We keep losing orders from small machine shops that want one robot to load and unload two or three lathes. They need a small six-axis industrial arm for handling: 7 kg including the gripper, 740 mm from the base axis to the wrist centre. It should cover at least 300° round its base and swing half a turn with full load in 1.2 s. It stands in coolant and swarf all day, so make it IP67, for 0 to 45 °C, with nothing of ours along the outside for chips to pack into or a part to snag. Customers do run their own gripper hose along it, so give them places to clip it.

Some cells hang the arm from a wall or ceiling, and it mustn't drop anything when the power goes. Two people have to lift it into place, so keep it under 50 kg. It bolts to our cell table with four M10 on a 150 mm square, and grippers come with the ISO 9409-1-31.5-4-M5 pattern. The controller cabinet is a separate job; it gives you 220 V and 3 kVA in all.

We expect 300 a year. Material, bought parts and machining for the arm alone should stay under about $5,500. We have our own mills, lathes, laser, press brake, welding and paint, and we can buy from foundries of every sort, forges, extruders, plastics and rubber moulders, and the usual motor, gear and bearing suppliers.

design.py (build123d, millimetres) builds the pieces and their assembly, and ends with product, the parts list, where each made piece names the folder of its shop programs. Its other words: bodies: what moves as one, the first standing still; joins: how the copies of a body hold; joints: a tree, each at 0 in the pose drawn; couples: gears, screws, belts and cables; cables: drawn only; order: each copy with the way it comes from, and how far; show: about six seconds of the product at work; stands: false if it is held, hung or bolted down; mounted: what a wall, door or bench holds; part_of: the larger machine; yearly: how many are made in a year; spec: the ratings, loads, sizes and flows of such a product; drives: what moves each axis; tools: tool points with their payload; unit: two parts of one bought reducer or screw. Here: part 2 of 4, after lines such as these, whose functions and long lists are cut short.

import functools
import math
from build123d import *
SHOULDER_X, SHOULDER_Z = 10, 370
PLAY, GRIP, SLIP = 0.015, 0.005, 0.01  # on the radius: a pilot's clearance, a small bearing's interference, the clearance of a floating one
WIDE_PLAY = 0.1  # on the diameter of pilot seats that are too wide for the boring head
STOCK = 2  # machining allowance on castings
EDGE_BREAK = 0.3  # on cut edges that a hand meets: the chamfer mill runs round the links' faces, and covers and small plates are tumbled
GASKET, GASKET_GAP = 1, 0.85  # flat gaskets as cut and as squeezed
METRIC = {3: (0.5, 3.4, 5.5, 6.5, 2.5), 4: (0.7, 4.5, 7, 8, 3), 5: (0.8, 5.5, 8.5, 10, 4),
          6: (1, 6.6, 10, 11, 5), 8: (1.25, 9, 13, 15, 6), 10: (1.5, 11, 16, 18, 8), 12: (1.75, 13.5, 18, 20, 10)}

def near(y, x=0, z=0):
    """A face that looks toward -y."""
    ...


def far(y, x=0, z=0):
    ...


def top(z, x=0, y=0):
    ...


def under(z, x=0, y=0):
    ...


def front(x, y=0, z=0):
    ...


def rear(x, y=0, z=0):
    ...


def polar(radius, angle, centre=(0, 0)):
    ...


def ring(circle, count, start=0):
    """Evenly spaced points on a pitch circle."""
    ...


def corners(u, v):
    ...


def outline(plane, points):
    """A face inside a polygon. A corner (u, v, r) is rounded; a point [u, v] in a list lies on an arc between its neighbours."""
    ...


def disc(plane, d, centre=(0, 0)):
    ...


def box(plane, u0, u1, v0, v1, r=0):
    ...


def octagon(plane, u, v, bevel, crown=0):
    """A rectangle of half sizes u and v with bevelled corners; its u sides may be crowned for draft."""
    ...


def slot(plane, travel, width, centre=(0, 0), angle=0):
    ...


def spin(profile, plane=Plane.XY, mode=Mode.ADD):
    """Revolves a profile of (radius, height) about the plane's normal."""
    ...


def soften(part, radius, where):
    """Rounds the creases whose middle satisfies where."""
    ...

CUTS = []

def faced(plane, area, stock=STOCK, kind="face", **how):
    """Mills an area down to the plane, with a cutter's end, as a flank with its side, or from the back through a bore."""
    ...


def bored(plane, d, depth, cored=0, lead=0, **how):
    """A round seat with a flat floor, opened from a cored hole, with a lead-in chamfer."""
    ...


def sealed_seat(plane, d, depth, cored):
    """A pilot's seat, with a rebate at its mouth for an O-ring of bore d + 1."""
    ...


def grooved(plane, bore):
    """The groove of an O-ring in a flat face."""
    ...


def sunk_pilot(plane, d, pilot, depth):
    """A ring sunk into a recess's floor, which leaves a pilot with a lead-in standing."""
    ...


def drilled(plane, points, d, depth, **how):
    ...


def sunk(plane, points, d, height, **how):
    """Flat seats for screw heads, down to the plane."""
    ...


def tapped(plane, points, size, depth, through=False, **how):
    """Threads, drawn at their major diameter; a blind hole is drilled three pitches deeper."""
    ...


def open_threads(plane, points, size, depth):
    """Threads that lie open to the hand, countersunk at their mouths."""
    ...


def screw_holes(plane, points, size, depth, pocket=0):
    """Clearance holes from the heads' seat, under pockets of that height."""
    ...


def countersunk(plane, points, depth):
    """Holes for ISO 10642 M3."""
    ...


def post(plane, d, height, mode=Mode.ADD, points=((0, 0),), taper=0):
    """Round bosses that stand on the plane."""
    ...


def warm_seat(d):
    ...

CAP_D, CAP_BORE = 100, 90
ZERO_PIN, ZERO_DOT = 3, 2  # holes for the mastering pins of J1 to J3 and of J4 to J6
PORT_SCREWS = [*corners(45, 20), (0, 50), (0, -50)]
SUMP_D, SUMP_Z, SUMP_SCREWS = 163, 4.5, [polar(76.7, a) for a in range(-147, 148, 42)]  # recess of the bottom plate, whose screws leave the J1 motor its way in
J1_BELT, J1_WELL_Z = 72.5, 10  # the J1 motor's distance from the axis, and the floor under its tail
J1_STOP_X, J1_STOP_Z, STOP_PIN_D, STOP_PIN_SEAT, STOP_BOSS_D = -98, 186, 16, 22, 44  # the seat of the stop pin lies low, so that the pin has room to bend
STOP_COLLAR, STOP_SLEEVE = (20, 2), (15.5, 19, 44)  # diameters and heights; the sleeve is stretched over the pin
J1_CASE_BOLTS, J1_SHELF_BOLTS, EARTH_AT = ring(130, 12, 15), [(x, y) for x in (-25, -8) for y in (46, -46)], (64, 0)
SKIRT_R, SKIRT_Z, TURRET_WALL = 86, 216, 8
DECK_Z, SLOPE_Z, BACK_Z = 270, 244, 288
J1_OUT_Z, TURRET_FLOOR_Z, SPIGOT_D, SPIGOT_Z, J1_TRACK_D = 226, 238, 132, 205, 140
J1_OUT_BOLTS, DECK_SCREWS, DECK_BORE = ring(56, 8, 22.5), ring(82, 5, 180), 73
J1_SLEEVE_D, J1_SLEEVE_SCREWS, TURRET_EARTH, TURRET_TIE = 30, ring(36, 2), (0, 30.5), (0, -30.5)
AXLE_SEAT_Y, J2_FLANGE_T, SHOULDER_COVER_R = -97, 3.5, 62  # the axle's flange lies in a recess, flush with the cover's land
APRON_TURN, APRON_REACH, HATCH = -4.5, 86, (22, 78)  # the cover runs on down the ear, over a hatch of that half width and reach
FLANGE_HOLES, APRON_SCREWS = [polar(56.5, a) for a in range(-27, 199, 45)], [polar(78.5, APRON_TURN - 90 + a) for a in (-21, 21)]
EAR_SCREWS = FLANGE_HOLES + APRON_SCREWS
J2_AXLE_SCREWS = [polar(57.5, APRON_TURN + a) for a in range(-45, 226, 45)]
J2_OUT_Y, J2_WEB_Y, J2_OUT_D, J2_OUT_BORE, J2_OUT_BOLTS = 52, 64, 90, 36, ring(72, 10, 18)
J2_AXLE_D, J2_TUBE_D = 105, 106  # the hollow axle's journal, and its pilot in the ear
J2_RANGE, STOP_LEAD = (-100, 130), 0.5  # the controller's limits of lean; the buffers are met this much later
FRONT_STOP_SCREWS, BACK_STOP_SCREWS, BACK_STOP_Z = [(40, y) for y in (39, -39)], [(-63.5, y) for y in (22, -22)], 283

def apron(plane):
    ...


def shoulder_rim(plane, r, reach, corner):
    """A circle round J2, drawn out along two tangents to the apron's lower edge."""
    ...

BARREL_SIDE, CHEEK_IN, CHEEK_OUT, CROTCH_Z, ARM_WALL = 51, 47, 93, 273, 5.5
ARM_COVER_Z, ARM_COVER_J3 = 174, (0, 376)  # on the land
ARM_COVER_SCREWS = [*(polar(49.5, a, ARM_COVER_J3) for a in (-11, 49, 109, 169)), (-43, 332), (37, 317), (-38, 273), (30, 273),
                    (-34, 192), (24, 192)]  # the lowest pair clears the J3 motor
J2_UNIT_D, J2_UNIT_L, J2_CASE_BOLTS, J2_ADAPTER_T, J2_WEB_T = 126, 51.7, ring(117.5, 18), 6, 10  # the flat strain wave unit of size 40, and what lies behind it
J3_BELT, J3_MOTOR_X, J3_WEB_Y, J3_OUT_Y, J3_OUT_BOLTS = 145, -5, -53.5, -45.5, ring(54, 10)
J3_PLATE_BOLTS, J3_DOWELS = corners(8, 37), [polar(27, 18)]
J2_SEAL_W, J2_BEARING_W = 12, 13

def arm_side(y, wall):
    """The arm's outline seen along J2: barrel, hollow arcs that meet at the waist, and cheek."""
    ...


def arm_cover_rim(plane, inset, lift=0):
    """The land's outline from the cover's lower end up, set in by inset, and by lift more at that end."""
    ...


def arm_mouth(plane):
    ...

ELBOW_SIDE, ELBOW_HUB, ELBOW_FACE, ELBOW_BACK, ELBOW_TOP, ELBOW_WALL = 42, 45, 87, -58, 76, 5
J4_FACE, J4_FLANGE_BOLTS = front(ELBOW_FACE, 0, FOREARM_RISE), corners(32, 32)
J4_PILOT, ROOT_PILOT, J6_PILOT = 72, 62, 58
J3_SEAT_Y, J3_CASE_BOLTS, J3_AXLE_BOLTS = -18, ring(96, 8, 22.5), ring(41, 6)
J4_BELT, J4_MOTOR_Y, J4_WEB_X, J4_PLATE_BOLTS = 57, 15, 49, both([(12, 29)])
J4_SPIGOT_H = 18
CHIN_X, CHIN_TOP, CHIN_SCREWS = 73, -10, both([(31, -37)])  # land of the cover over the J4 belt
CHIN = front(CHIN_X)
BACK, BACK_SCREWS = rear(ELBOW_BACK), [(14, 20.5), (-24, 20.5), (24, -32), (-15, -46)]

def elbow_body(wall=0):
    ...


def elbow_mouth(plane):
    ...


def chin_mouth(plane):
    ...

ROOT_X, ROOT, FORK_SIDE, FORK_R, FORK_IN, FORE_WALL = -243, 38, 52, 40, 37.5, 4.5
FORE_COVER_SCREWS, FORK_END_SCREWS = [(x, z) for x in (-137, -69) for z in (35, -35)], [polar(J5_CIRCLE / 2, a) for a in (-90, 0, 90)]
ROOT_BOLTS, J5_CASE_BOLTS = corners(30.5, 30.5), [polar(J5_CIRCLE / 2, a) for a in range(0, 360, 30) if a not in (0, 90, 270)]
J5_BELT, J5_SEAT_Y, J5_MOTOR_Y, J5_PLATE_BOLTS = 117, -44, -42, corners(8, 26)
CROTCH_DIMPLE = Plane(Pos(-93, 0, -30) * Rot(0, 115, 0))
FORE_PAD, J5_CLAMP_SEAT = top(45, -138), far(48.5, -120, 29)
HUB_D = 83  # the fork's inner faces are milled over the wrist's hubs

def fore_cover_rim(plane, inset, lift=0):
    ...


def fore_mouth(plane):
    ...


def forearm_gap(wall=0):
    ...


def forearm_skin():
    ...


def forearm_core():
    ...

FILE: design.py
@functools.cache
def make_forearm():
    with BuildPart() as p:
        add(forearm_skin())
        add(forearm_gap(), mode=Mode.SUBTRACT)
        add(forearm_core(), mode=Mode.SUBTRACT)
        root, left, right = rear(ROOT_X), near(-FORK_SIDE), far(FORK_SIDE)
        faced(root, box(root, -50, 50, -50, 50, 10))
        sealed_seat(root, ROOT_PILOT, 3.5, cored=58)
        tapped(root, ROOT_BOLTS, 5, 11.5)
        faced(left, box(left, -165, 55, -55, 55, 10), 2.5)
        bored(left, 74, FORK_SIDE + J5_SEAT_Y, cored=51, lead=0.4, fit=True)
        bored(near(J5_SEAT_Y), 60.4, STOCK + 0.2 - J5_SEAT_Y - FORK_IN, cored=51)
        tapped(near(J5_SEAT_Y), J5_CASE_BOLTS + FORK_END_SCREWS, 3, STOCK + 0.2 - J5_SEAT_Y - FORK_IN, through=True)
        tapped(left, FORE_COVER_SCREWS, 3, 7.5)
        seat = near(J5_MOTOR_Y, -J5_BELT)
        faced(seat, box(seat, -18.5, 18.5, -32, 32, 5))
        tapped(seat, J5_PLATE_BOLTS, 4, 8)
        faced(right, box(right, -55, 165, -55, 55, 10), 2.5)
        bored(right, warm_seat(58), 9.5, cored=51, lead=0.5, fit=True)
        bored(far(FORK_SIDE - 9.5), 55, 5.2 + STOCK, cored=51, lead=0.3, fit=True)
        tapped(right, [(-x, z) for x, z in FORE_COVER_SCREWS + FORK_END_SCREWS], 3, 7.5)
        tapped(J5_CLAMP_SEAT, [(0, 0)], 3, 6.5)
        for boss in J5_STOP_BOSSES:
            tapped(boss, [(0, 0)], J5_BUFFER[2], J5_STOP_WALL + 0.2, through=True)
        for cheek in (near(FORK_IN), far(-FORK_IN)):  # the wrist swings between these faces
            faced(cheek, disc(cheek, HUB_D + 2), kind="back")
        open_threads(FORE_PAD, [(-9, 0), (9, 0)], 4, 4.5)
        drilled(top(FORK_R), [(0, FORK_IN + 4)], ZERO_DOT, 3)
        drilled(CROTCH_DIMPLE, [(0, 0)], 3, 1.2, jig=True)
    return p.part


# ================================================================ wrist body
WRIST_SIDE, WRIST_FOOT, WRIST_HALF, DOME_R, DOME_Z, WRIST_WALL = 36.5, -39, 32.5, 35.5, 28, 4
THROAT_D, THROAT_Z = 56, -22  # milled, for the J6 motor's flange to pass
J6_BOLTS = corners(25.5, 25.5)
J5_OUT_Y, J5_WEB_T, J5_OUT_BOLTS, J5_AXLE_BOLTS = -29, 4, ring(23, 8, 22.5), ring(38.5, 6, 30)
J5_RECESS_D, J5_PILOT, J5_PILOT_H, J5_WALL_Y = 61, 44, 2.5, -22.5  # the reducer's recess, the pilot that stands in it, and the inside of the wall behind both
J5_DOWELS = ring(35, 2)
J5_RANGE, J5_BUFFER = 120, (16, 16, 6, 9)  # either way; diameter, height, thread and stud of the buffers, one inside each leg of the fork
J5_STOP_REACH, J5_STOP_WALL = 52, 9.5  # how far from J5 the J6 reducer's flange meets them, and the leg's thickness at their threads
J5_STOP = polar(WRIST_HALF + J5_BUFFER[0] / 2, J5_RANGE + STOP_LEAD + 90, polar(J5_STOP_REACH, J5_RANGE + STOP_LEAD))
J5_STOP_BOSSES = [Plane(Rot(turn, 0, 0) * far(FORK_IN + J5_STOP_WALL, *J5_STOP).location) for turn in (0, 180)]


def throat(plane):
    """Round, but for a flat along the wall behind the J5 reducer."""
    face = disc(plane, THROAT_D).cut(box(plane, -THROAT_D, THROAT_D, -J5_WALL_Y, THROAT_D)).faces()[0]
    return face.fillet_2d(8, face.vertices().sort_by(Axis.Y)[:2])


@functools.cache
def wrist_skin():
    with BuildPart() as p:
        spin([(0, -24), (DOME_R, -24), (DOME_R, DOME_Z), list(polar(DOME_R, 45, (0, DOME_Z))), (0, DOME_Z + DOME_R)], top(0).rotated((0, 0, 90)))
        side, r = WRIST_SIDE + STOCK, FORK_R - 0.5
        spin([(0, -side), (r, -side), (r, -27, 6), (33, -14), (33, 14), (r, 27, 6), (r, side), (0, side)], near(0))
        base = lambda z, grow: octagon(Plane((0, 0, z), x_dir=(0, 1, 0), z_dir=(0, 0, 1)), WRIST_HALF - 0.3 + grow, WRIST_HALF + grow, 4, 0.6)
        loft([base(WRIST_FOOT - STOCK, 0), base(-23, 0), base(-8, -8)], ruled=True)
    return p.part


@functools.cache
def wrist_core():
    r = DOME_R - WRIST_WALL
    with BuildPart() as p:
        spin([(0, -48), (THROAT_D / 2 - STOCK, -48), (THROAT_D / 2 - STOCK, THROAT_Z - 5), (r, THROAT_Z + 5), (r, DOME_Z), list(polar(r, 45, (0, DOME_Z))), (0, DOME_Z + r)])
        extrude(slot(near(J5_WALL_Y), 20, 70, (0, -10), 90), 15, mode=Mode.SUBTRACT)  # wall behind the J5 reducer
        post(far(28), 48, 10, Mode.SUBTRACT)
        post(far(20), 28, 25)
    return p.part


@functools.cache
def make_wrist_body():
    with BuildPart() as p:
        add(wrist_skin())
        add(wrist_core(), mode=Mode.SUBTRACT)
        foot, left, right = under(WRIST_FOOT), near(-WRIST_SIDE), far(WRIST_SIDE)
        faced(foot, box(foot, -48, 48, -48, 48, 10), 2.5)
        sealed_seat(foot, J6_PILOT, 3, cored=-2 * J5_WALL_Y)
        faced(under(THROAT_Z), throat(under(THROAT_Z)), THROAT_Z - WRIST_FOOT - 3, cutter=14)
        tapped(foot, J6_BOLTS, 4, 10)
        faced(left, disc(left, 100))
        bored(left, J5_RECESS_D, WRIST_SIDE + J5_OUT_Y)
        sunk_pilot(near(J5_OUT_Y), J5_RECESS_D, J5_PILOT - 2 * PLAY, J5_PILOT_H)
        faced(right, disc(right, 100))
        bored(right, 32, 10, cored=28, lead=0.4, fit=True)
        tapped(right, J5_AXLE_BOLTS, 3, 6)
        drilled(near(J5_OUT_Y), J5_OUT_BOLTS, 4.5, J5_WEB_T + 0.2)
        drilled(near(J5_OUT_Y), J5_DOWELS, 4, 4.6, ream=True)
        sunk(far(J5_OUT_Y + J5_WEB_T), J5_OUT_BOLTS, 8.5, 3)
        drilled(front(FORK_R - 0.5), [(WRIST_SIDE - 3, 0)], ZERO_DOT, 3, jig=True)
    return p.part


# ================================================================ covers, each with its rim on z = 0
RIM_STOCK = 3.5  # takes the gate


def finish_cover(skin, core, points, size, seat, height, pocket=0):
    add(skin)
    add(core, mode=Mode.SUBTRACT)
    faced(under(0), box(under(0), -260, 260, -460, 460), RIM_STOCK)
    drilled(under(0), [(u, -v) for u, v in points], METRIC[size][1], seat + 0.2)
    sunk(top(seat), points, pocket or METRIC[size][3], height - seat + 1)


SHOULDER_COVER_H, SHOULDER_COVER_SEAT, SHOULDER_POCKET = 15, 3.5, 11
SHOULDER_COVER_LEVELS = [(-RIM_STOCK, SHOULDER_COVER_R, APRON_REACH, 14), (3.5, 61.2, 84, 15), (7.5, 59.5, 78, 18), (11, 54, 67, 20), (13.5, 43, 52, 18), (SHOULDER_COVER_H, 28, 33, 12)]  # height, radius, reach, corner


@functools.cache
def shoulder_cover_skin():
    with BuildPart() as p:
        loft([shoulder_rim(top(h), *size) for h, *size in SHOULDER_COVER_LEVELS])
    return p.part


@functools.cache
def shoulder_cover_core():
    with BuildPart() as p:
        loft([shoulder_rim(top(h), *size) for h, *size in ((-RIM_STOCK - 1, 53.5, HATCH[1], 8), (3, 52.5, 73, 10), (7, 48, 62, 14), (SHOULDER_COVER_H - 4, 26, 31, 11))], ruled=True)
        post(under(SHOULDER_COVER_H), SHOULDER_POCKET + 5, SHOULDER_COVER_H + 6, Mode.SUBTRACT, [(u, -v) for u, v in EAR_SCREWS], taper=0.05)
    return p.part


@functools.cache
def make_shoulder_cover():
    with BuildPart() as p:
        finish_cover(shoulder_cover_skin(), shoulder_cover_core(), EAR_SCREWS, 4, SHOULDER_COVER_SEAT, SHOULDER_COVER_H, SHOULDER_POCKET)
    return p.part


ARM_COVER_H, EGG_H, ARM_COVER_SEAT = 14, 21, 7
WIDE_POCKET = (ARM_COVER_SCREWS[7], 17, 9.5)  # place, diameter, floor
ARM_COVER_LEVELS = [(-RIM_STOCK, -0.1, -0.5), (4, 0.3, 2), (9.5, 1.3, 9), (12.8, 3.5, 17), (ARM_COVER_H, 7, 25)]  # height, inset, more at the lower end


def egg(plane, inset):
    """The bulge over the J3 pulley."""
    centre, tip = ARM_COVER_J3, (-4, 308)
    big, small = 54 - inset, 36 - inset
    return outline(plane, [polar(big, -6, centre), list(polar(big, 90, centre)), polar(big, 186, centre), [-47.2 + inset, 329],
                           polar(small, 212, tip), list(polar(small, 270, tip)), polar(small, -38, tip), [44.6 - inset, 327]])


@functools.cache
def arm_cover_skin():
    with BuildPart() as p:
        loft([arm_cover_rim(top(h), inset, lift) for h, inset, lift in ARM_COVER_LEVELS])
        loft([egg(top(h), inset) for h, inset in ((7, 0.9), (13, 1.4), (17.5, 3), (20.2, 6), (EGG_H, 10))])
    return p.part


@functools.cache
def arm_cover_core():
    with BuildPart() as p:
        loft([arm_cover_rim(top(h), inset, lift) for h, inset, lift in ((-RIM_STOCK - 1, 6.2, 0), (6, 6.8, 3), (ARM_COVER_H - 3.6, 8.5, 18))], ruled=True)
        loft([egg(top(8), 8), egg(top(EGG_H - 3.6), 11)], ruled=True)
        post(under(EGG_H), 13.5, EGG_H + 6, Mode.SUBTRACT, [(u, -v) for u, v in ARM_COVER_SCREWS], taper=0.05)
        post(under(EGG_H, *WIDE_POCKET[0]), WIDE_POCKET[1] + 7, EGG_H + 6, Mode.SUBTRACT, taper=0.05)
    return p.part


@functools.cache
def make_arm_cover():
    with BuildPart() as p:
        finish_cover(arm_cover_skin(), arm_cover_core(), ARM_COVER_SCREWS, 4, ARM_COVER_SEAT, EGG_H)
        at, d, floor = WIDE_POCKET
        sunk(top(floor), [at], d, EGG_H - floor)
    return p.part


ELBOW_COVER, ELBOW_COVER_SEAT = BACK.offset(GASKET_GAP), 2


@functools.cache
def elbow_cover_skin():
    with BuildPart() as p:
        add(ELBOW_COVER.to_local_coords(elbow_body()))
        split(bisect_by=top(-0.5))
        extrude(outline(front(0), [(25.7, -1), (50, -1), (50, 9), (24.7, 9)]), 50, both=True, mode=Mode.SUBTRACT)  # blunts the upper edge
        loft([box(top(-RIM_STOCK), -44, 44, -55, 36, 9), box(top(-0.2), -43.7, 43.7, -54.7, 35.7, 9)])
    return p.part


@functools.cache
def elbow_cover_core():
    with BuildPart() as p:
        for u0, u1, v0 in ((-35, 6, -39), (12, 35, -26)):
            loft([box(top(-RIM_STOCK - 1), u0, u1, v0, 14, 6), box(top(6), u0 + 2.5, u1 - 2.5, max(v0 + 2, -33), 3, 5)])
    return p.part


@functools.cache
def make_elbow_cover():
    with BuildPart() as p:
        finish_cover(elbow_cover_skin(), elbow_cover_core(), BACK_SCREWS, 3, ELBOW_COVER_SEAT, 13)
    return p.part


CHIN_COVER, CHIN_COVER_SEAT = CHIN.offset(GASKET_GAP), 4.5


@functools.cache
def chin_cover_skin():
    edge = CHIN_TOP - 1
    with BuildPart() as p:
        add(CHIN_COVER.to_local_coords(elbow_body()))
        loft([box(top(-0.5), -ELBOW_SIDE + 0.1, ELBOW_SIDE - 0.1, -75, edge, 3), box(top(18), -ELBOW_SIDE + 1, ELBOW_SIDE - 1, -75, edge - 0.9, 3)], mode=Mode.INTERSECT)
        loft([box(top(-RIM_STOCK), -44, 44, -70, edge + 2, 4), box(top(-0.2), -43.7, 43.7, -69.7, edge + 1.7, 4)])
    return p.part


@functools.cache
def chin_cover_core():
    with BuildPart() as p:
        loft([box(top(-RIM_STOCK - 1), -24, 24, -55, -18, 6), box(top(4.5), -22, 22, -50, -20, 5)])
    return p.part


@functools.cache
def make_chin_cover():
    """Over the window through which the J4 belt is put on its motor's pulley, and its tension felt."""
    with BuildPart() as p:
        finish_cover(chin_cover_skin(), chin_cover_core(), CHIN_SCREWS, 4, CHIN_COVER_SEAT, 12)
    return p.part


FORE_COVER_H, FORE_COVER_SEAT, FORE_COVER_PAD = 14, 5.2, top(17.5, -28)


@functools.cache
def forearm_cover_skin():
    with BuildPart() as p:
        loft([fore_cover_rim(top(h), inset, lift) for h, inset, lift in ((-RIM_STOCK, -0.2, -0.8), (4.5, 0.3, 2), (9.5, 1.8, 5.5), (12.8, 4.8, 8.5), (FORE_COVER_H, 9.5, 11))])
        loft([box(FORE_COVER_PAD.offset(-5), -8.5, 8.5, -19.5, 19.5, 3), box(FORE_COVER_PAD, -6.5, 6.5, -17.5, 17.5, 2)])
    return p.part


@functools.cache
def forearm_cover_core():
    with BuildPart() as p:
        loft([fore_cover_rim(top(h), inset, lift) for h, inset, lift in ((-RIM_STOCK - 1, 5.6, 2), (7, 6.2, 4), (FORE_COVER_H - 3.5, 9, 8))], ruled=True)
        post(under(FORE_COVER_H), 11.5, FORE_COVER_H + 6, Mode.SUBTRACT, FORE_COVER_SCREWS + FORK_END_SCREWS, taper=0.06)
    return p.part


@functools.cache
def make_forearm_cover():
    with BuildPart() as p:
        finish_cover(forearm_cover_skin(), forearm_cover_core(), FORE_COVER_SCREWS + FORK_END_SCREWS, 3, FORE_COVER_SEAT, FORE_COVER_H)
        tapped(FORE_COVER_PAD, [(0, -9), (0, 9)], 3, 3.5)
    return p.part


# ================================================================ turned pieces, about z
def turned(profile):
    """A lathe profile of (radius, height); a third number chamfers that corner."""
    points = []
    for before, here, after in zip(profile[-1:] + profile[:-1], profile, profile[1:] + profile[:1]):
        corner = Vector(*here[:2])
        points += [tuple(corner + (Vector(*p[:2]) - corner).normalized() * here[2])[:2] for p in (before, after)] if len(here) == 3 else [here]
    CUTS.append(dict(kind="turn", profile=points))
    spin(points)


KEY_LENGTH = 10  # of the 5 x 5 keys


def key_seat(shaft, z):
    return far(shaft / 2 - 3, 0, z)


def keyway(shaft, z):
    faced(key_seat(shaft, z), slot(key_seat(shaft, z), KEY_LENGTH - 5, 5, angle=90), 3)


CAP_GROOVE = (CAP_BORE - 3, 2.2, 2.65)  # diameter, distance from the seat, width


@functools.cache
def make_round_cap():
    r, spigot, (groove, start, width) = CAP_D / 2, CAP_BORE / 2 + 0.04, CAP_GROOVE
    with BuildPart() as p:
        turned([(0, -4.5), (20, -4.3), (36, -3.8), (r - 2, -3), (r, -1.5), (r, 0), (spigot, 0), (spigot, start), (groove / 2, start), (groove / 2, start + width),
                (spigot, start + width), (spigot, 7, 0.6), (40.5, 7, 0.3), (40.5, 0), (0, 0)])
    return p.part


BRAKE_D, BRAKE_T, BRAKE_SEAT, BRAKE_BOLTS = 71, 19, 13, ring(65, 3, 90)  # the J2 brake, and the seat of its screws
CENTRING_T, BRAKE_PLATE_Z, BRAKE_PLATE_T, BRAKE_PILOT, BRAKE_PLATE_SCREWS = 3, 13.5, 3, (34, 2.5), ring(43, 4, 45)
BRAKE_SEAL = (18, 30, 5)


@functools.cache
def make_j2_centring_flange():
    """Centres the reducer's output in the ear's web, and carries the brake's plate and its shaft's seal above the screws' heads."""
    spigot, pilot, end, (_, seal, wide) = J2_OUT_BORE / 2 - PLAY, BRAKE_PILOT[0] / 2 - PLAY, BRAKE_PLATE_Z + BRAKE_PILOT[1], BRAKE_SEAL
    with BuildPart() as p:
        turned([(11, -17, 0.3), (spigot, -17, 0.8), (spigot, 0), (44.5, 0, 0.3), (44.5, CENTRING_T, 0.3), (26, CENTRING_T), (26, BRAKE_PLATE_Z, 0.3), (pilot, BRAKE_PLATE_Z), (pilot, end, 0.4),
                (seal / 2, end, 0.4), (seal / 2, end - wide), (11, end - wide)])
        drilled(top(CENTRING_T), J2_OUT_BOLTS, 11, CENTRING_T + 0.5)
        tapped(top(BRAKE_PLATE_Z), BRAKE_PLATE_SCREWS, 3, 6.5)
    return p.part


BRAKE_SHAFT_D, BRAKE_SHAFT_Z, BRAKE_TRACK_Z, BRAKE_KEYS = 17, (24, 93), (39, 80), (31, 86.5)  # from the back of the J2 reducer

@functools.cache
def make_j2_brake_shaft():
    """Keyed in the wave generator's hub and in the brake's; one long screw draws it and that hub against the motor's shaft."""
    end, track, bore, (z0, z1), (z2, z3) = BRAKE_SHAFT_D / 2 - PLAY, BRAKE_SEAL[0] / 2, METRIC[6][1] / 2, BRAKE_SHAFT_Z, BRAKE_TRACK_Z
    with BuildPart() as p:
        turned([(bore, z0, 0.3), (end, z0, 0.5), (end, z2 - 0.5), (track, z2), (track, z3 - 1.5), (end, z3), (end, z1, 0.5), (bore, z1, 0.3)])
        for z in BRAKE_KEYS:
            keyway(BRAKE_SHAFT_D, z)
    return p.part


J2_RING, J2_PILOT = (74, 2), (104, 2)  # the O-ring's seat and cord; the spigot in the reducer's back


@functools.cache
def make_j2_motor_adapter():
    """The motor's seat and the spigot for the reducer are turned in one chucking; the outside is free in the arm."""
    t, inner, pilot, end, rim = J2_ADAPTER_T, J2_RING[0] / 2 + 2.65, J2_PILOT[0] / 2 - PLAY, J2_ADAPTER_T + J2_PILOT[1], J2_UNIT_D / 2 - 0.2
    with BuildPart() as p:
        turned([(35, 0, 0.5), (rim, 0, 0.3), (rim, t, 0.3), (pilot, t), (pilot, end, 0.4), (inner, end), (inner, end - 1.45), (35, end - 1.45, 0.3)])
        drilled(top(t), J2_CASE_BOLTS, 5.5, t + 1, jig=True)
        tapped(top(end), ring(90, 4, 45), 6, end + 0.2, through=True)
    return p.part


J2_AXLE_L, J2_TUBE_PLAY, J2_NOTCH = -AXLE_SEAT_Y - BARREL_SIDE, 0.04, (20, -19)  # from the barrel's side to the flange; on the pilot's diameter; half width and floor of the notch
J2_GROOVE, J2_BAND_R, J2_BAND_Y, J2_BAND_TIE = (103.7, -8, 2), 51, -88.5, 236  # O-ring's groove: diameter, start, width; the bore round the flat cables, their middle, the angle of their tie
AXLE_TIE = Plane(Rot(0, 0, 180 - J2_BAND_TIE) * rear(J2_BAND_R - 0.2, 0, J2_BAND_Y + BARREL_SIDE).location)


@functools.cache
def make_j2_axle():
    """Piloted in the ear and screwed to it, metal to metal. The flat cables lift out of its open notch; then two jacking screws draw it, and the J2 motor passes."""
    journal, tube, (groove, start, width), end = J2_AXLE_D / 2 - SLIP, (J2_TUBE_D - J2_TUBE_PLAY) / 2, J2_GROOVE, J2_SEAL_W + J2_BEARING_W + 1
    face, flange, (half, floor) = -J2_AXLE_L - J2_FLANGE_T, SHOULDER_COVER_R, J2_NOTCH
    turn = lambda points: [(-u, -v) for u, v in points]
    with BuildPart() as p:
        turned([(J2_BAND_R, face, 0.5), (flange, face, EDGE_BREAK), (flange, -J2_AXLE_L, 0.3), (tube, -J2_AXLE_L), (tube, start - width), (groove / 2, start - width), (groove / 2, start), (tube, start),
                (tube, -2), (journal, -1.5), (journal, end - 2), (journal - 0.9, end), (49.5, end, 0.5), (49.5, -13), (J2_BAND_R, -16)])
        drilled(under(face), turn(FLANGE_HOLES), 4.5, J2_FLANGE_T + 0.5, jig=True)
        countersunk(under(face), turn(J2_AXLE_SCREWS), J2_FLANGE_T + 0.5)
        tapped(under(face), turn(ring(115, 2, 29)), 4, J2_FLANGE_T + 0.2, through=True, jig=True)
        faced(under(floor), box(apron(under(floor)), -half, half, 35, 78, 10), floor - face)
    return p.part


@functools.cache
def make_j1_seal_ring():
    """The hardened and ground track of the J1 lip seal, bonded on the turret's spigot; its cone leads it through the lip."""
    bore, track, height = (SPIGOT_D + WIDE_PLAY) / 2, J1_TRACK_D / 2, SKIRT_Z - SPIGOT_Z
    with BuildPart() as p:
        turned([(bore, 0, 0.3), (track - 1.2, 0), (track, 2.4), (track, height, 0.3), (bore, height, 0.8)])
    return p.part


@functools.cache
def make_j1_stop_pin():
    """The stop's fuse. It bears the drive's peak torque; in an overrun at speed it bends above its collar at 8 to 12 kN, half of what breaks the turret's lug, and is renewed."""
    r, (collar_d, foot) = STOP_PIN_D / 2, STOP_COLLAR
    with BuildPart() as p:
        turned([(0, -STOP_PIN_SEAT), (r + 0.015, -STOP_PIN_SEAT, 0.8), (r + 0.015, 0), (collar_d / 2, 0), (collar_d / 2, foot - 0.5), (r + 0.8, foot), (r, foot), (r, foot + STOP_SLEEVE[2] + 1, 1), (0, foot + STOP_SLEEVE[2] + 1)])
    return p.part


J3_HOUSING_T, J3_HOUSING_SEAT, J3_INPUT_BEARING, J3_BEARINGS_Z, J3_SEAL_W = 6.5, 2, (15, 28, 7), (1, 14), 5
J3_CLIP_Z, J3_CLIP_GROOVE, J3_RING = -0.3, 29.4, (31.7, 1.5, 10)  # groove to DIN 472; the O-ring's bore, cord and place
J3_SPACER_Z, J3_HUB_Z, J3_WASHER_Z = J3_BEARINGS_Z[1] + J3_INPUT_BEARING[2], 25.5, 39  # the shaft's end screw clamps the wave generator's hub and the spacer against the inner bearing
J3_KEYS = (-12.5, 32)


@functools.cache
def make_j3_input_housing():
    """From the belt's side it takes the shaft with both bearings, the circlip and the lip seal, which keeps the reducer's grease off the belt."""
    seat, spigot, floor, (ring_d, _, ring_z) = J3_INPUT_BEARING[1] / 2, 17 - PLAY, J3_SPACER_Z + 0.1, J3_RING
    with BuildPart() as p:
        turned([(seat, -J3_HOUSING_T, 0.5), (35, -J3_HOUSING_T, 0.5), (35, 0, 0.3), (spigot, 0), (spigot, ring_z), (ring_d / 2, ring_z), (ring_d / 2, ring_z + 2), (spigot, ring_z + 2),
                (spigot, floor + 2, 0.6), (12.5, floor + 2, 0.3), (12.5, floor), (seat, floor),
                (seat, J3_CLIP_Z + 1.3), (J3_CLIP_GROOVE / 2, J3_CLIP_Z + 1.3), (J3_CLIP_GROOVE / 2, J3_CLIP_Z), (seat, J3_CLIP_Z)])
        screw_holes(under(-J3_HOUSING_SEAT), J3_OUT_BOLTS, 5, 3, pocket=J3_HOUSING_T - J3_HOUSING_SEAT + 0.2)
    return p.part


@functools.cache
def make_j3_input_shaft():
    """The seal's track is hardened, and ground a little under the bearing that passes over it."""
    end, journal, track, (outer, inner) = 7 - PLAY, 7.5 + GRIP, 7.48, J3_BEARINGS_Z
    shoulder = outer + J3_INPUT_BEARING[2]
    with BuildPart() as p:
        turned([(0, -18.5), (end, -18.5, 0.5), (end, -7), (track, -6), (track, outer - 1.6), (7.3, outer - 1.6), (7.3, outer - 0.5), (journal, outer - 0.5), (journal, shoulder), (8.75, shoulder), (8.75, inner), (journal, inner),
                (journal, J3_SPACER_Z + 0.5), (7.45, J3_SPACER_Z + 1), (7.45, J3_HUB_Z - 1.5), (end, J3_HUB_Z - 1), (end, J3_WASHER_Z - 0.5, 0.6), (0, J3_WASHER_Z - 0.5)])
        tapped(top(J3_WASHER_Z - 0.5), [(0, 0)], 5, 10.5, jig=True)
        for z in J3_KEYS:
            keyway(14, z)
    return p.part


@functools.cache
def make_j3_spacer():
    with BuildPart() as p:
        turned([(7.55, 0), (8.75, 0), (8.75, J3_HUB_Z - J3_SPACER_Z), (7.55, J3_HUB_Z - J3_SPACER_Z)])
    return p.part


# The reducers' bearings locate J3 and J5. Both axles slide in their support bearings, and their flanges stand 0.5 clear of them.
J3_AXLE_L, J3_AXLE_SEAT, J5_AXLE_L = 19, 16.5, 15


@functools.cache
def make_j3_axle():
    with BuildPart() as p:
        turned([(15, -J3_AXLE_L, 1), (27.5, -J3_AXLE_L, 0.5), (27.5, -16.5), (25 - SLIP, -16.5), (25 - SLIP, 0, 0.6), (17 - PLAY, 0), (17 - PLAY, 4, 0.5), (15, 4, 0.5)])
        screw_holes(under(-J3_AXLE_SEAT), J3_AXLE_BOLTS, 4, J3_AXLE_SEAT + 0.5, pocket=J3_AXLE_L - J3_AXLE_SEAT + 0.2)
    return p.part


@functools.cache
def make_j5_axle():
    with BuildPart() as p:
        turned([(13, -J5_AXLE_L, 1), (24.5, -J5_AXLE_L, 0.4), (24.5, -13.5), (22.5 - SLIP, -13.5), (22.5 - SLIP, 0, 0.5), (16 - PLAY, 0), (16 - PLAY, 3, 0.4), (13, 3, 0.8)])
        countersunk(under(-J5_AXLE_L), J5_AXLE_BOLTS, J5_AXLE_L + 0.5)  # flush, under the J6 cables
    return p.part


SLEEVE_FLANGE, J4_SLEEVE_D, J4_SLEEVE_SCREWS = 2, 16, ring(22, 2, 90)


def cable_sleeve(d, bore, held, length, points):
    with BuildPart() as p:
        turned([(bore / 2, -SLEEVE_FLANGE, 0.8), (d / 2 + 5.8, -SLEEVE_FLANGE), (d / 2 + 5.8, 0), (d / 2 - 0.04, 0), (d / 2 - 0.04, held - 1), (d / 2 - 0.2, held),
                (d / 2 - 0.2, length, 0.3), (bore / 2, length, 0.5)])
        drilled(under(-SLEEVE_FLANGE), points, 3.4, SLEEVE_FLANGE + 0.5)
    return p.part


@functools.cache
def make_j1_cable_sleeve():
    return cable_sleeve(J1_SLEEVE_D, 25, 12, 97, J1_SLEEVE_SCREWS)


@functools.cache
def make_j4_cable_sleeve():
    return cable_sleeve(J4_SLEEVE_D, 13.5, 7, 55, J4_SLEEVE_SCREWS)


TOOL_T, TOOL_SEAT = 11, 5.5
TOOL_SCREWS = [polar(15.75, a + b) for a in (90, 180, 270) for b in (-13, 13)]
J6_DOWELS = [(11, 0)]


@functools.cache
def make_tool_flange():
    """ISO 9409-1-31.5-4-M5: 40 h8 spigot, 20 H7 recess, 5 H7 pin hole."""
    with BuildPart() as p:
        turned([(0, -3), (7 - PLAY, -3, 0.4), (7 - PLAY, 0), (23, 0, 0.3), (23, 5, 0.3), (20, 5), (20, TOOL_T, 0.4), (10, TOOL_T, 0.4), (10, TOOL_T - 5), (0, TOOL_T - 5)])
        screw_holes(top(TOOL_SEAT), TOOL_SCREWS, 3, TOOL_SEAT + 0.5, pocket=TOOL_T - TOOL_SEAT + 0.2)
        tapped(top(TOOL_T), ring(31.5, 4, 45), 5, TOOL_T + 0.2, through=True)
        drilled(top(TOOL_T), [(15.75, 0)], 5, 7, ream=True)
        drilled(under(0), J6_DOWELS, 3, 3.8, ream=True, jig=True)
    return p.part


# ================================================================ J2 buffers, pressed in hard rubber, on z = 0
BUFFER_FLOOR = 4  # under the screws' washers


def j2_buffer(plan, seat_z, lean, points):
    """Its top is the arm's own face at the end of the range, so that all of it bears at once."""
    with BuildPart() as p:
        loft([plan(top(0), 0), plan(top(26), 0.9)], ruled=True)
        arm = Solid.make_loft([arm_side(y, 0).outer_wire() for y in (-100, 0, 100)], ruled=True)
        add(Pos(SHOULDER_X, 0, SHOULDER_Z - seat_z) * Rot(0, lean, 0) * arm, mode=Mode.SUBTRACT)
        post(top(0), METRIC[4][1], BUFFER_FLOOR, Mode.SUBTRACT, points)
        post(top(BUFFER_FLOOR), 9.5, 26, Mode.SUBTRACT, points, taper=-0.02)
    return p.part


@functools.cache
def make_j2_front_buffer():
    def crescent(plane, i):
        r = DECK_D / 2 + 2 + i
        return outline(plane, [polar(r, -52), [r, 0], polar(r, 52), (30, 48 - i), (53 - i, 48 - i, 4), (53 - i, i - 48, 4), (30, i - 48)])
    return j2_buffer(crescent, DECK_Z, J2_RANGE[1] + STOP_LEAD, FRONT_STOP_SCREWS)


@functools.cache
def make_j2_rear_buffer():
    return j2_buffer(lambda plane, i: box(plane, i - 71.5, -55.5 - i, i - 30, 30 - i, 3), BACK_STOP_Z, J2_RANGE[0] - STOP_LEAD, BACK_STOP_SCREWS)


# ================================================================ timing pulleys
BELTS = {5: (0.57, 2.1, 3.2, 1.7, 0.5), 3: (0.38, 1.2, 1.8, 1.2, 0.3)}  # HTD 5M and 3M (ISO 13050) by pitch: pitch line over the tips, groove depth and width, belt's back, rounding of the tips
PULLEY_FLANGE = 1.5
KEYS = {8: (3, 1.2), 14: (5, 2), 17: (5, 2), 19: (6, 2.5), 20: (3, 1.2), 40: (6, 2.5)}  # shaft: width of its key, height over the shaft
PULLEYS = {"J1 motor pulley": (5, 36, 18.5, 19, 5, 12), "J1 input pulley": (5, 36, 18.5, 40, 5, 5), "J3 pulley": (5, 24, 11.5, 14, 4, 8),
           "Wrist pulley": (3, 32, 9, 8, 3, 8), "J4 input pulley": (3, 32, 9, 20, 3, 3)}  # pitch, teeth, width, bore, set screw and its length


def tip_radius(pitch, teeth):
    return pitch * teeth / (2 * math.pi) - BELTS[pitch][0]


def pulley(name):
    """One flange, at z = 0."""
    pitch, teeth, width, bore, grub, _ = PULLEYS[name]
    (_, deep, wide, back, rounding), r, flange, (key, rise) = BELTS[pitch], tip_radius(pitch, teeth), PULLEY_FLANGE, KEYS[bore]
    with BuildPart() as p:
        turned([(bore / 2, 0, 0.3), (r + back + 0.3, 0), (r + back + 0.3, flange), (r, flange), (r, width), (bore / 2, width, 0.3)])
        CUTS.append(dict(kind="teeth", plane=top(flange), teeth=teeth, root=r - deep, tip=r, wide=wide, rounding=rounding, stock=width - flange))
        post(top(flange), wide, width, Mode.SUBTRACT, ring(2 * (r - deep) + wide, teeth, 180 / teeth))
        soften(p.part, rounding, lambda at: flange + 1 < at.Z < width - 1)
        CUTS.append(dict(kind="keyway", w=key, to=bore / 2 + rise + 0.3, length=width))
        extrude(box(top(0), -key / 2, key / 2, 0, bore / 2 + rise + 0.3), width, mode=Mode.SUBTRACT)
        tapped(front(r, 0, (width + flange) / 2), [(0, 0)], grub, r - bore / 2 + 1, through=True)
    return p.part


@functools.cache
def make_j1_motor_pulley():
    return pulley("J1 motor pulley")


@functools.cache
def make_j1_input_pulley():
    return pulley("J1 input pulley")


@functools.cache
def make_j3_pulley():
    return pulley("J3 pulley")


@functools.cache
def make_wrist_pulley():
    return pulley("Wrist pulley")


@functools.cache
def make_j4_input_pulley():
    return pulley("J4 input pulley")


# ================================================================ bright plates, milled from the solid
J4_FLANGE_T, J4_FLANGE_SEAT, J4_GAP, J4_CASE_Z, J4_CASE_BOLTS = 10, 5, 3, 5 - J4_SPIGOT_H, ring(54, 10)
FORE_PLATE_T, FORE_PLATE_SEAT, J4_OUT_Z, J4_OUT_BOLTS, J4_DOWELS = 10, 5.5, 3, ring(35, 8, 22.5), [(17.5, 0)]
J6_PLATE_T, J6_MOTOR_Z = 6, 2.5
V_RING_H, J6_RING = 7, 54  # fitted width of the V-ring, bore of the O-ring under the J6 reducer


def square_plate(half, bevel, z0, z1):
    edge = octagon(top(z0), half, half, bevel)
    CUTS.append(dict(kind="outline", plane=top(z1), area=edge, depth=z1 - z0))
    extrude(edge, z1 - z0)


def spigot(plane, d, height):
    """A round pilot that stands on the plane, with a lead-in."""
    CUTS.append(dict(kind="spigot", plane=plane, d=d, height=height, lead=0.4))
    spin([(0, 0), (d / 2, 0), (d / 2, height - 0.4), (d / 2 - 0.4, height), (0, height)], plane)


@functools.cache
def make_j4_flange():
    with BuildPart() as p:
        square_plate(39.5, 6, 0, J4_FLANGE_T)
        spigot(under(0), J4_PILOT - 2 * PLAY, J4_SPIGOT_H)
        pocket = J4_FLANGE_T + J4_GAP - V_RING_H
        bored(top(J4_FLANGE_T), 74, J4_FLANGE_T - pocket)
        bored(top(pocket), 62, pocket - J4_CASE_Z, lead=0.5, fit=True)
        bored(top(J4_CASE_Z), 40, 5.2)
        drilled(top(J4_CASE_Z), J4_CASE_BOLTS, 3.4, 6)
        sunk(top(J4_FLANGE_SEAT), corners(34, 34), 17, J4_FLANGE_T - J4_FLANGE_SEAT + 0.2)  # scallops round the screws
        screw_holes(top(J4_FLANGE_SEAT), J4_FLANGE_BOLTS, 5, J4_FLANGE_SEAT + 0.5)
        faced(far(39), box(far(39), -22, 22, 2.5, 8.5, 2), 0.5)  # shallow recess in the upper edge
        drilled(near(-39.5), [(0, 3.5)], ZERO_DOT, 3, jig=True)
    return p.part


@functools.cache
def make_forearm_plate():
    with BuildPart() as p:
        square_plate(ROOT, 7, 0, FORE_PLATE_T)
        spigot(top(FORE_PLATE_T), ROOT_PILOT - 2 * PLAY, 3)
        bored(top(FORE_PLATE_T + 3), 50, 3)
        bored(under(0), 46, J4_OUT_Z, lead=0.4, fit=True)
        bored(under(J4_OUT_Z), J4_SLEEVE_D, FORE_PLATE_T - J4_OUT_Z + 0.2, fit=True)
        drilled(under(J4_OUT_Z), J4_OUT_BOLTS, 4.5, 8)
        tapped(under(J4_OUT_Z), J4_SLEEVE_SCREWS, 3, FORE_PLATE_T - J4_OUT_Z + 0.2, through=True)
        drilled(under(J4_OUT_Z), J4_DOWELS, 3, 4.8, ream=True)
        sunk(under(FORE_PLATE_SEAT), ROOT_BOLTS, 9, FORE_PLATE_SEAT + 0.2)  # narrow, to leave the V-ring an unbroken face 77 across
        screw_holes(under(FORE_PLATE_SEAT), ROOT_BOLTS, 5, 5)
        drilled(near(-ROOT), [(0, FORE_PLATE_T / 2)], ZERO_DOT, 3, jig=True)
    return p.part


@functools.cache
def make_j6_adapter():
    with BuildPart() as p:
        square_plate(WRIST_HALF, 4, -J6_PLATE_T, 0)
        spigot(top(0), J6_PILOT - 2 * PLAY, J6_MOTOR_Z)
        spigot(under(-J6_PLATE_T), 38 - 2 * PLAY, 1.5)
        grooved(under(-J6_PLATE_T), J6_RING)
        bored(top(J6_MOTOR_Z), 30, 10.2, lead=0.4, fit=True)
        tapped(under(-J6_PLATE_T), ring(46, 4, 45), 4, J6_MOTOR_Z + J6_PLATE_T + 0.2, through=True)
        drilled(top(0), J6_BOLTS, 4.5, J6_PLATE_T + 0.5)
        drilled(rear(-WRIST_HALF), [(0, -J6_PLATE_T / 2)], ZERO_DOT, 2, jig=True)  # in line with the tool flange's pin hole at zero
    return p.part


# ================================================================ sheet pieces and gaskets, on z = 0
# frame: corner diameter, flange, pilot and its height, bolt circle, screw, shaft and its length, body, whole length, encoder cap
MOTORS = {80: (104, 8, 70, 3, 90, 6, 19, 28, 92, 122, 60), 60: (80, 7, 50, 3, 70, 5, 14, 20, 90, 118, 50), 40: (54, 5, 30, 2.5, 46, 4, 8, 20, 68, 90, 36)}
MOTOR_BRAKE_L = 30  # with its brake the 80 frame would not go under the shoulder cover, so J2 takes the motor without, and a brake of its own in the far ear
END_THREADS = {80: 6, 60: 5, 40: 3}  # in the motors' shafts
SLOT_TRAVEL, FLAT = 3, top(0)


def sheet(edge, thickness, openings):
    """A laser-cut blank."""
    blank = edge.cut(*openings).faces()[0] if openings else edge
    CUTS.append(dict(kind="laser", area=blank, thickness=thickness))
    extrude(blank, thickness, dir=(0, 0, 1))


def motor_plate(frame, edge, thickness, slots, size, angle, slack=0):
    """The motor hangs under it; the slots set the belt's tension, and run on by slack where the belt is put on inside a casting."""
    pilot, circle, screw = (MOTORS[frame][k] for k in (2, 4, 5))
    with BuildPart() as p:
        sheet(edge, thickness, [disc(FLAT, pilot - 1), *[slot(FLAT, SLOT_TRAVEL + slack, METRIC[size][1], polar(-slack / 2, angle, at), angle) for at in slots]])
        bored(top(thickness), pilot, thickness + 0.2, cored=pilot - 1, fit=True)
        tapped(top(thickness), ring(circle, 4, 45), screw, thickness + 0.2, through=True, jig=True)
    return p.part


@functools.cache
def make_j1_motor_plate():
    half = [(-40, 40, 9), (22, 40, 4), (32, 54, 6), (73, 54, 9), (73, 30, 4), (48, 22, 6)]
    return motor_plate(80, outline(FLAT, half + [(u, -v, r) for u, v, r in half[::-1]]), 8, [(x + J1_BELT, y) for x, y in J1_SHELF_BOLTS], 6, 0, 3)


@functools.cache
def make_j3_motor_plate():
    half = [(13.5, -44, 4), (13.5, -30, 1), (30, -30, 5), (30, 30, 5), (13.5, 30, 1), (13.5, 44, 4)]
    return motor_plate(60, outline(FLAT, half + [(-u, v, r) for u, v, r in half[::-1]]), 5, J3_PLATE_BOLTS, 4, 90)


@functools.cache
def make_j4_motor_plate():
    return motor_plate(40, outline(FLAT, [(20, -20, 3), (20, 36, 9), (-20, 36, 9), (-20, -20, 3)]), 5, J4_PLATE_BOLTS, 4, 90, 2.5)


@functools.cache
def make_j5_motor_plate():
    half = [(-31.5, 17, 6), (-20, 20, 5), (20, 20, 5), (31.5, 17, 6)]
    return motor_plate(40, outline(FLAT, half + [(u, -v, r) for u, v, r in half[::-1]]), 5, [(v, u) for u, v in J5_PLATE_BOLTS], 4, 90)


SUMP_T, PORT_T, DECK_T, DECK_D = 3, 4, 2, 91
PLUGS, PLUG_SCREWS = [(0, 22.5), (0, -22.5)], corners(35, 16)  # housings of size 6B
BOARD, BOARD_T, BOARD_HOLES, BOARD_PLUG, BOARD_LIFT = (70, 50), 1.6, corners(31, 21), (-17, -16), 40  # on the back of the connector plate


def holes(points, size):
    return [disc(FLAT, METRIC[size][1], at) for at in points]


@functools.cache
def make_bottom_plate():
    with BuildPart() as p:
        sheet(disc(FLAT, SUMP_D - 1), SUMP_T, [])
        countersunk(under(0), SUMP_SCREWS, SUMP_T + 0.5)
    return p.part


def port_rim():
    return box(FLAT, -51, 51, -55, 55, 22)


@functools.cache
def make_connector_plate():
    with BuildPart() as p:
        sheet(port_rim(), PORT_T, [*holes(PORT_SCREWS, 4), *[box(FLAT, -24, 24, v - 17.5, v + 17.5, 2) for _, v in PLUGS]])
        tapped(top(PORT_T), [(u, v + z) for _, z in PLUGS for u, v in PLUG_SCREWS], 4, PORT_T + 0.2, through=True, jig=True)
        tapped(top(PORT_T), BOARD_HOLES, 3, PORT_T + 0.2, through=True, jig=True)  # under the plug gaskets
    return p.part


@functools.cache
def make_deck_plate():
    with BuildPart() as p:
        sheet(disc(FLAT, DECK_D + 2), DECK_T, holes(DECK_SCREWS, 4))
    return p.part


@functools.cache
def make_j2_brake_plate():
    t, pilot = BRAKE_PLATE_T, BRAKE_PILOT[0]
    with BuildPart() as p:
        sheet(disc(FLAT, BRAKE_D + 2), t, [disc(FLAT, pilot - 1)])
        bored(top(t), pilot, t + 0.2, cored=pilot - 1, fit=True)
        countersunk(top(t), BRAKE_PLATE_SCREWS, t + 0.5)
        tapped(top(t), BRAKE_BOLTS, 3, t + 0.2, through=True, jig=True)
    return p.part


def gasket(edge, mouth, points, size):
    with BuildPart() as p:
        sheet(edge, GASKET, [mouth, *holes(points, size)])
    return p.part


@functools.cache
def make_bottom_gasket():
    return gasket(disc(FLAT, SUMP_D - 1), disc(FLAT, 146), SUMP_SCREWS, 3)


@functools.cache
def make_connector_gasket():
    return gasket(port_rim(), box(FLAT, -39, 39, -43, 43, 10), PORT_SCREWS, 4)


@functools.cache
def make_plug_gasket():
    return gasket(box(FLAT, -40, 40, -21.5, 21.5, 4), box(FLAT, -24, 24, -17.5, 17.5, 2), PLUG_SCREWS, 4)


@functools.cache
def make_deck_gasket():
    return gasket(disc(FLAT, DECK_D + 2), disc(FLAT, DECK_BORE), DECK_SCREWS, 4)


@functools.cache
def make_shoulder_gasket():
    (half, reach), r = HATCH, J2_BAND_R + 1
    neck = -math.sqrt(r ** 2 - half ** 2)
    mouth = outline(apron(FLAT), [(half, -reach, 5), (half, neck), [0, r], (-half, neck), (-half, -reach, 5)])
    return gasket(shoulder_rim(FLAT, SHOULDER_COVER_R - 0.5, APRON_REACH - 0.5, 14), mouth, EAR_SCREWS, 4)


@functools.cache
def make_arm_gasket():
    return gasket(arm_cover_rim(FLAT, 0.5), arm_mouth(FLAT), ARM_COVER_SCREWS, 4)


@functools.cache
def make_elbow_gasket():
    return gasket(outline(FLAT, [(40, 26, 9), (-40, 26, 9), (-40, -50, 12), (40, -50, 12)]), elbow_mouth(FLAT), BACK_SCREWS, 3)


@functools.cache
def make_chin_gasket():
    return gasket(outline(FLAT, [(41, CHIN_TOP - 0.7, 3), (-41, CHIN_TOP - 0.7, 3), (-41, -64.5, 14), (41, -64.5, 14)]), chin_mouth(FLAT), CHIN_SCREWS, 4)


@functools.cache
def make_forearm_gasket():
    return gasket(fore_cover_rim(FLAT, 0.3), fore_mouth(FLAT), FORE_COVER_SCREWS + FORK_END_SCREWS, 3)


@functools.cache
def make_battery_board():
    with BuildPart() as p:
        extrude(box(FLAT, -BOARD[0] / 2, BOARD[0] / 2, -BOARD[1] / 2, BOARD[1] / 2), BOARD_T)
        post(FLAT, 3.2, BOARD_T, Mode.SUBTRACT, BOARD_HOLES)
        post(FLAT, 2.6, BOARD_T, Mode.SUBTRACT, [(23.25, -6), (-23.25, 6)])  # for the cell holder's pegs
    return p.part


# ================================================================ bought pieces
def hexagon(plane, across):
    return outline(plane, ring(across / math.cos(math.pi / 6), 6))


@functools.cache
def cap_screw(size, length):
    _, _, head, _, key = METRIC[size]
    tip = min(0.12 * size, 0.6)
    with BuildPart() as p:
        spin([(0, -length), (size / 2 - tip, -length), (size / 2, tip - length), (size / 2, 0), (head / 2, 0), (head / 2, 0.9 * size), (0.45 * head, size), (0, size)])
        extrude(hexagon(top(size), key), -0.55 * size, mode=Mode.SUBTRACT)
    return p.part


@functools.cache
def countersunk_screw(size, length):
    with BuildPart() as p:
        spin([(0, -length), (0.4 * size, -length), (size / 2, 0.1 * size - length), (size / 2, -0.62 * size), (1.12 * size, 0), (0, 0)])
        extrude(hexagon(FLAT, 2), -0.45 * size, mode=Mode.SUBTRACT)
    return p.part


@functools.cache
def button_screw(size, length):
    with BuildPart() as p:
        spin([(0, -length), (0.38 * size, -length), (size / 2, 0.12 * size - length), (size / 2, 0), (0.95 * size, 0), (0.95 * size, 0.08 * size), [0.72 * size, 0.38 * size], (0.39 * size, 0.55 * size), (0, 0.55 * size)])
        extrude(hexagon(top(0.55 * size), 2.5), -0.35 * size, mode=Mode.SUBTRACT)
    return p.part


@functools.cache
def set_screw(size, length):
    with BuildPart() as p:
        spin([(0, -length), (0.38 * size, -length), (size / 2, 0.12 * size - length), (size / 2, 0), (0, 0)])
        extrude(hexagon(FLAT, size / 2), -0.4 * length, mode=Mode.SUBTRACT)
    return p.part


@functools.cache
def collar(bore, outside, height):
    """Washers, sleeves and ring terminals, without lips and barrels"""
    with BuildPart() as p:
        spin([(bore / 2, 0), (outside / 2, 0), (outside / 2, height), (bore / 2, height)])
    return p.part


@functools.cache
def bearing_ring(bore, outside, width, outer):
    """The inner ring with its raceway, or the outer ring with the balls and seals as one band"""
    shoulder, play = bore / 2 + 0.16 * (outside - bore), 0.05 * outer
    r, track = shoulder + play, 0.22 * width - play
    race = [(r, 0), (r, width / 2 - track), [r - 0.6 * track, width / 2], (r, width / 2 + track), (r, width)]
    with BuildPart() as p:
        spin([*race, *[((outside if outer else bore) / 2, z) for z in (width, 0)]])
    return p.part


def bearing(bore, outside, width):
    return [bearing_ring(bore, outside, width, outer) for outer in (False, True)]


@functools.cache
def lip_seal(bore, outside, width):
    r, far_r = bore / 2, outside / 2
    with BuildPart() as p:
        spin([(far_r, 0), (far_r, width), (r + 0.6, width), (r - 0.15, 0.35 * width), (r + 0.8, 0.15 * width), (r + 1.8, 0.4 * width), (r + 1.8, width - 1.3), (far_r - 1.5, width - 1.3), (far_r - 1.5, 0)])
    return p.part


@functools.cache
def v_ring():
    with BuildPart() as p:
        spin([(30.6, 0), (36, 0), (35, 3.8), (33, 4), (36, V_RING_H + 0.3), (34.8, V_RING_H + 0.3), (30.6, 5.2)])
    return p.part


@functools.cache
def o_ring(bore, cord):
    with BuildPart() as p:
        Torus((bore + cord) / 2, cord / 2)
    return p.part


@functools.cache
def circlip():
    """DIN 472 28 x 1.2 with its plier lugs, as it lies in its groove."""
    r, lug = J3_CLIP_GROOVE / 2, 4.8
    eyes = [polar(r - lug / 2 - 0.05, a) for a in (-17, 17)]
    with BuildPart() as p:
        extrude(disc(FLAT, 2 * r).cut(disc(FLAT, 2 * r - 4.8, (0.5, 0)), box(FLAT, 0, r + 1, -3, 3)), 1.2)
        post(FLAT, lug - 0.1, 1.2, points=eyes)
        post(FLAT, 2, 1.2, Mode.SUBTRACT, eyes)
    return p.part


@functools.cache
def board_spacer():
    with BuildPart() as p:
        extrude(hexagon(FLAT, 5.5), BOARD_LIFT)
        post(under(0), 3, PORT_T)
        post(under(BOARD_LIFT), 3, 7, Mode.SUBTRACT)
    return p.part


@functools.cache
def dowel(d, length, thread=None):
    """A pull dowel has a thread, as size and depth, in its upper end."""
    with BuildPart() as p:
        spin([(0, 0), (0.4 * d, 0), (d / 2, 0.15 * d), (d / 2, length - 0.15 * d), (0.4 * d, length), (0, length)])
        if thread:
            post(under(length), *thread, Mode.SUBTRACT)
    return p.part


@functools.cache
def feather_key():
    with BuildPart() as p:
        extrude(slot(FLAT, KEY_LENGTH - 5, 5, angle=90), 5)
    return p.part

@functools.cache
def buffer(d, height, size, stud):
    with BuildPart() as p:
        spin([(0, -stud), (size / 2, -stud), (size / 2, 0), (d / 2, 0), (d / 2, height, 2), (0, height)])
    return p.part


def key_on(shaft, z0, z1, room=0, mode=Mode.ADD):
    width, rise = KEYS[shaft]
    extrude(box(top(z0), -width / 2, width / 2, shaft / 2 - 1.3, shaft / 2 + rise + room), z1 - z0, mode=mode)


SOCKET_L, TAIL_SOCKETS, TAIL_SOCKET_H = 10, [(-19, 0), (-9, 0)], 7  # those of the J2 motor lie on its tail, under the shoulder cover


def motor_sockets(frame):
    """Where the power and the encoder cable plug in."""
    (length, cap), (high, back) = MOTORS[frame][9:], {80: (6, 16.5), 60: (4, 13), 40: (1, 13)}[frame]
    return [(side * 5, cap / 2 + high, back - length) for side in (1, -1)]


def motor_lengths(frame, braked):
    return [length - MOTOR_BRAKE_L * (not braked) for length in MOTORS[frame][8:10]]


@functools.cache
def motor_case(frame, braked=True):
    """Flange at z = 0; stator, brake and encoder behind it."""
    (corner, flange, pilot, pilot_h, circle, screw, shaft, *_, cap), (body, length) = MOTORS[frame], motor_lengths(frame, braked)
    half, bolts = frame / 2, ring(circle, 4, 45)
    with BuildPart() as p:
        extrude(box(FLAT, -half, half, -half, half), -body)
        spin([(0, 0), (corner / 2, 0), (corner / 2, -flange), (circle / 2 + 1, -flange), (circle / 2 + 1, -body), (0, -body)], mode=Mode.INTERSECT)
        post(under(-flange), METRIC[screw][2] + 2, body, Mode.SUBTRACT, bolts)
        post(under(1), METRIC[screw][1], flange + 2, Mode.SUBTRACT, bolts)
        post(FLAT, pilot - 2 * PLAY, pilot_h)
        spin([(0, -body), (cap / 2, -body), (cap / 2, -length, 3), (0, -length)])
        if braked:
            for x, y, z in motor_sockets(frame):
                extrude(box(top(z - SOCKET_L / 2), x - 4, x + 4, 0, y, 1), SOCKET_L)
        else:
            for x, y in TAIL_SOCKETS:
                extrude(box(top(-length), x - 4, x + 4, y - SOCKET_L, y, 1), -TAIL_SOCKET_H)
        rotor = 0.27 * frame + 0.5
        spin([(0, pilot_h), (shaft / 2 + 0.04, pilot_h), (shaft / 2 + 0.04, -12), (rotor, -12), (rotor, -0.68 * body), (shaft / 2 + 0.04, -0.68 * body), (shaft / 2 + 0.04, 9 - length), (0, 9 - length)], mode=Mode.SUBTRACT)
    return p.part


@functools.cache
def motor_rotor(frame, braked=True):
    (shaft, reach), (body, length) = MOTORS[frame][6:8], motor_lengths(frame, braked)
    r, rotor = shaft / 2 - 0.005, 0.27 * frame
    with BuildPart() as p:
        spin([(0, reach), (r - 0.5, reach), (r, reach - 0.5), (r, -12.1), (rotor, -12.1), (rotor, 0.1 - 0.68 * body), (r, 0.1 - 0.68 * body), (r, 10 - length), (0, 10 - length)])
        key_on(shaft, 0.45 * reach, reach - 1)
        post(under(reach), END_THREADS[frame], 2.5 * END_THREADS[frame], Mode.SUBTRACT)
    return p.part


BRAKE_HUB_D, BRAKE_DISC = 28, (58, 3, 6)  # the friction disc's diameter and faces


@functools.cache
def brake_body():
    """Magnet, springs, armature and friction plate as one, with the coil's socket; it stands on z = 0"""
    r, hub, (disc_d, z0, z1) = BRAKE_D / 2, BRAKE_HUB_D / 2 + 0.5, BRAKE_DISC
    with BuildPart() as p:
        spin([(hub, 0), (r, 0), (r, BRAKE_T), (hub, BRAKE_T), (hub, z1 + 0.1), (disc_d / 2 + 0.5, z1 + 0.1), (disc_d / 2 + 0.5, z0 - 0.1), (hub, z0 - 0.1)])
        extrude(box(top(7), -4, 4, -r - 3, 2 - r, 1), 6)
        post(FLAT, METRIC[3][1], BRAKE_T, Mode.SUBTRACT, BRAKE_BOLTS)
        post(top(BRAKE_SEAT), METRIC[3][3], BRAKE_T, Mode.SUBTRACT, BRAKE_BOLTS)
    return p.part


@functools.cache
def brake_rotor():
    bore, hub, (disc_d, z0, z1) = BRAKE_SHAFT_D / 2, BRAKE_HUB_D / 2, BRAKE_DISC
    with BuildPart() as p:
        spin([(bore, 0.5), (hub, 0.5), (hub, z0), (disc_d / 2, z0), (disc_d / 2, z1), (hub, z1), (hub, 12), (bore, 12)])
        key_on(BRAKE_SHAFT_D, 0, 13, 0.3, Mode.SUBTRACT)
    return p.part
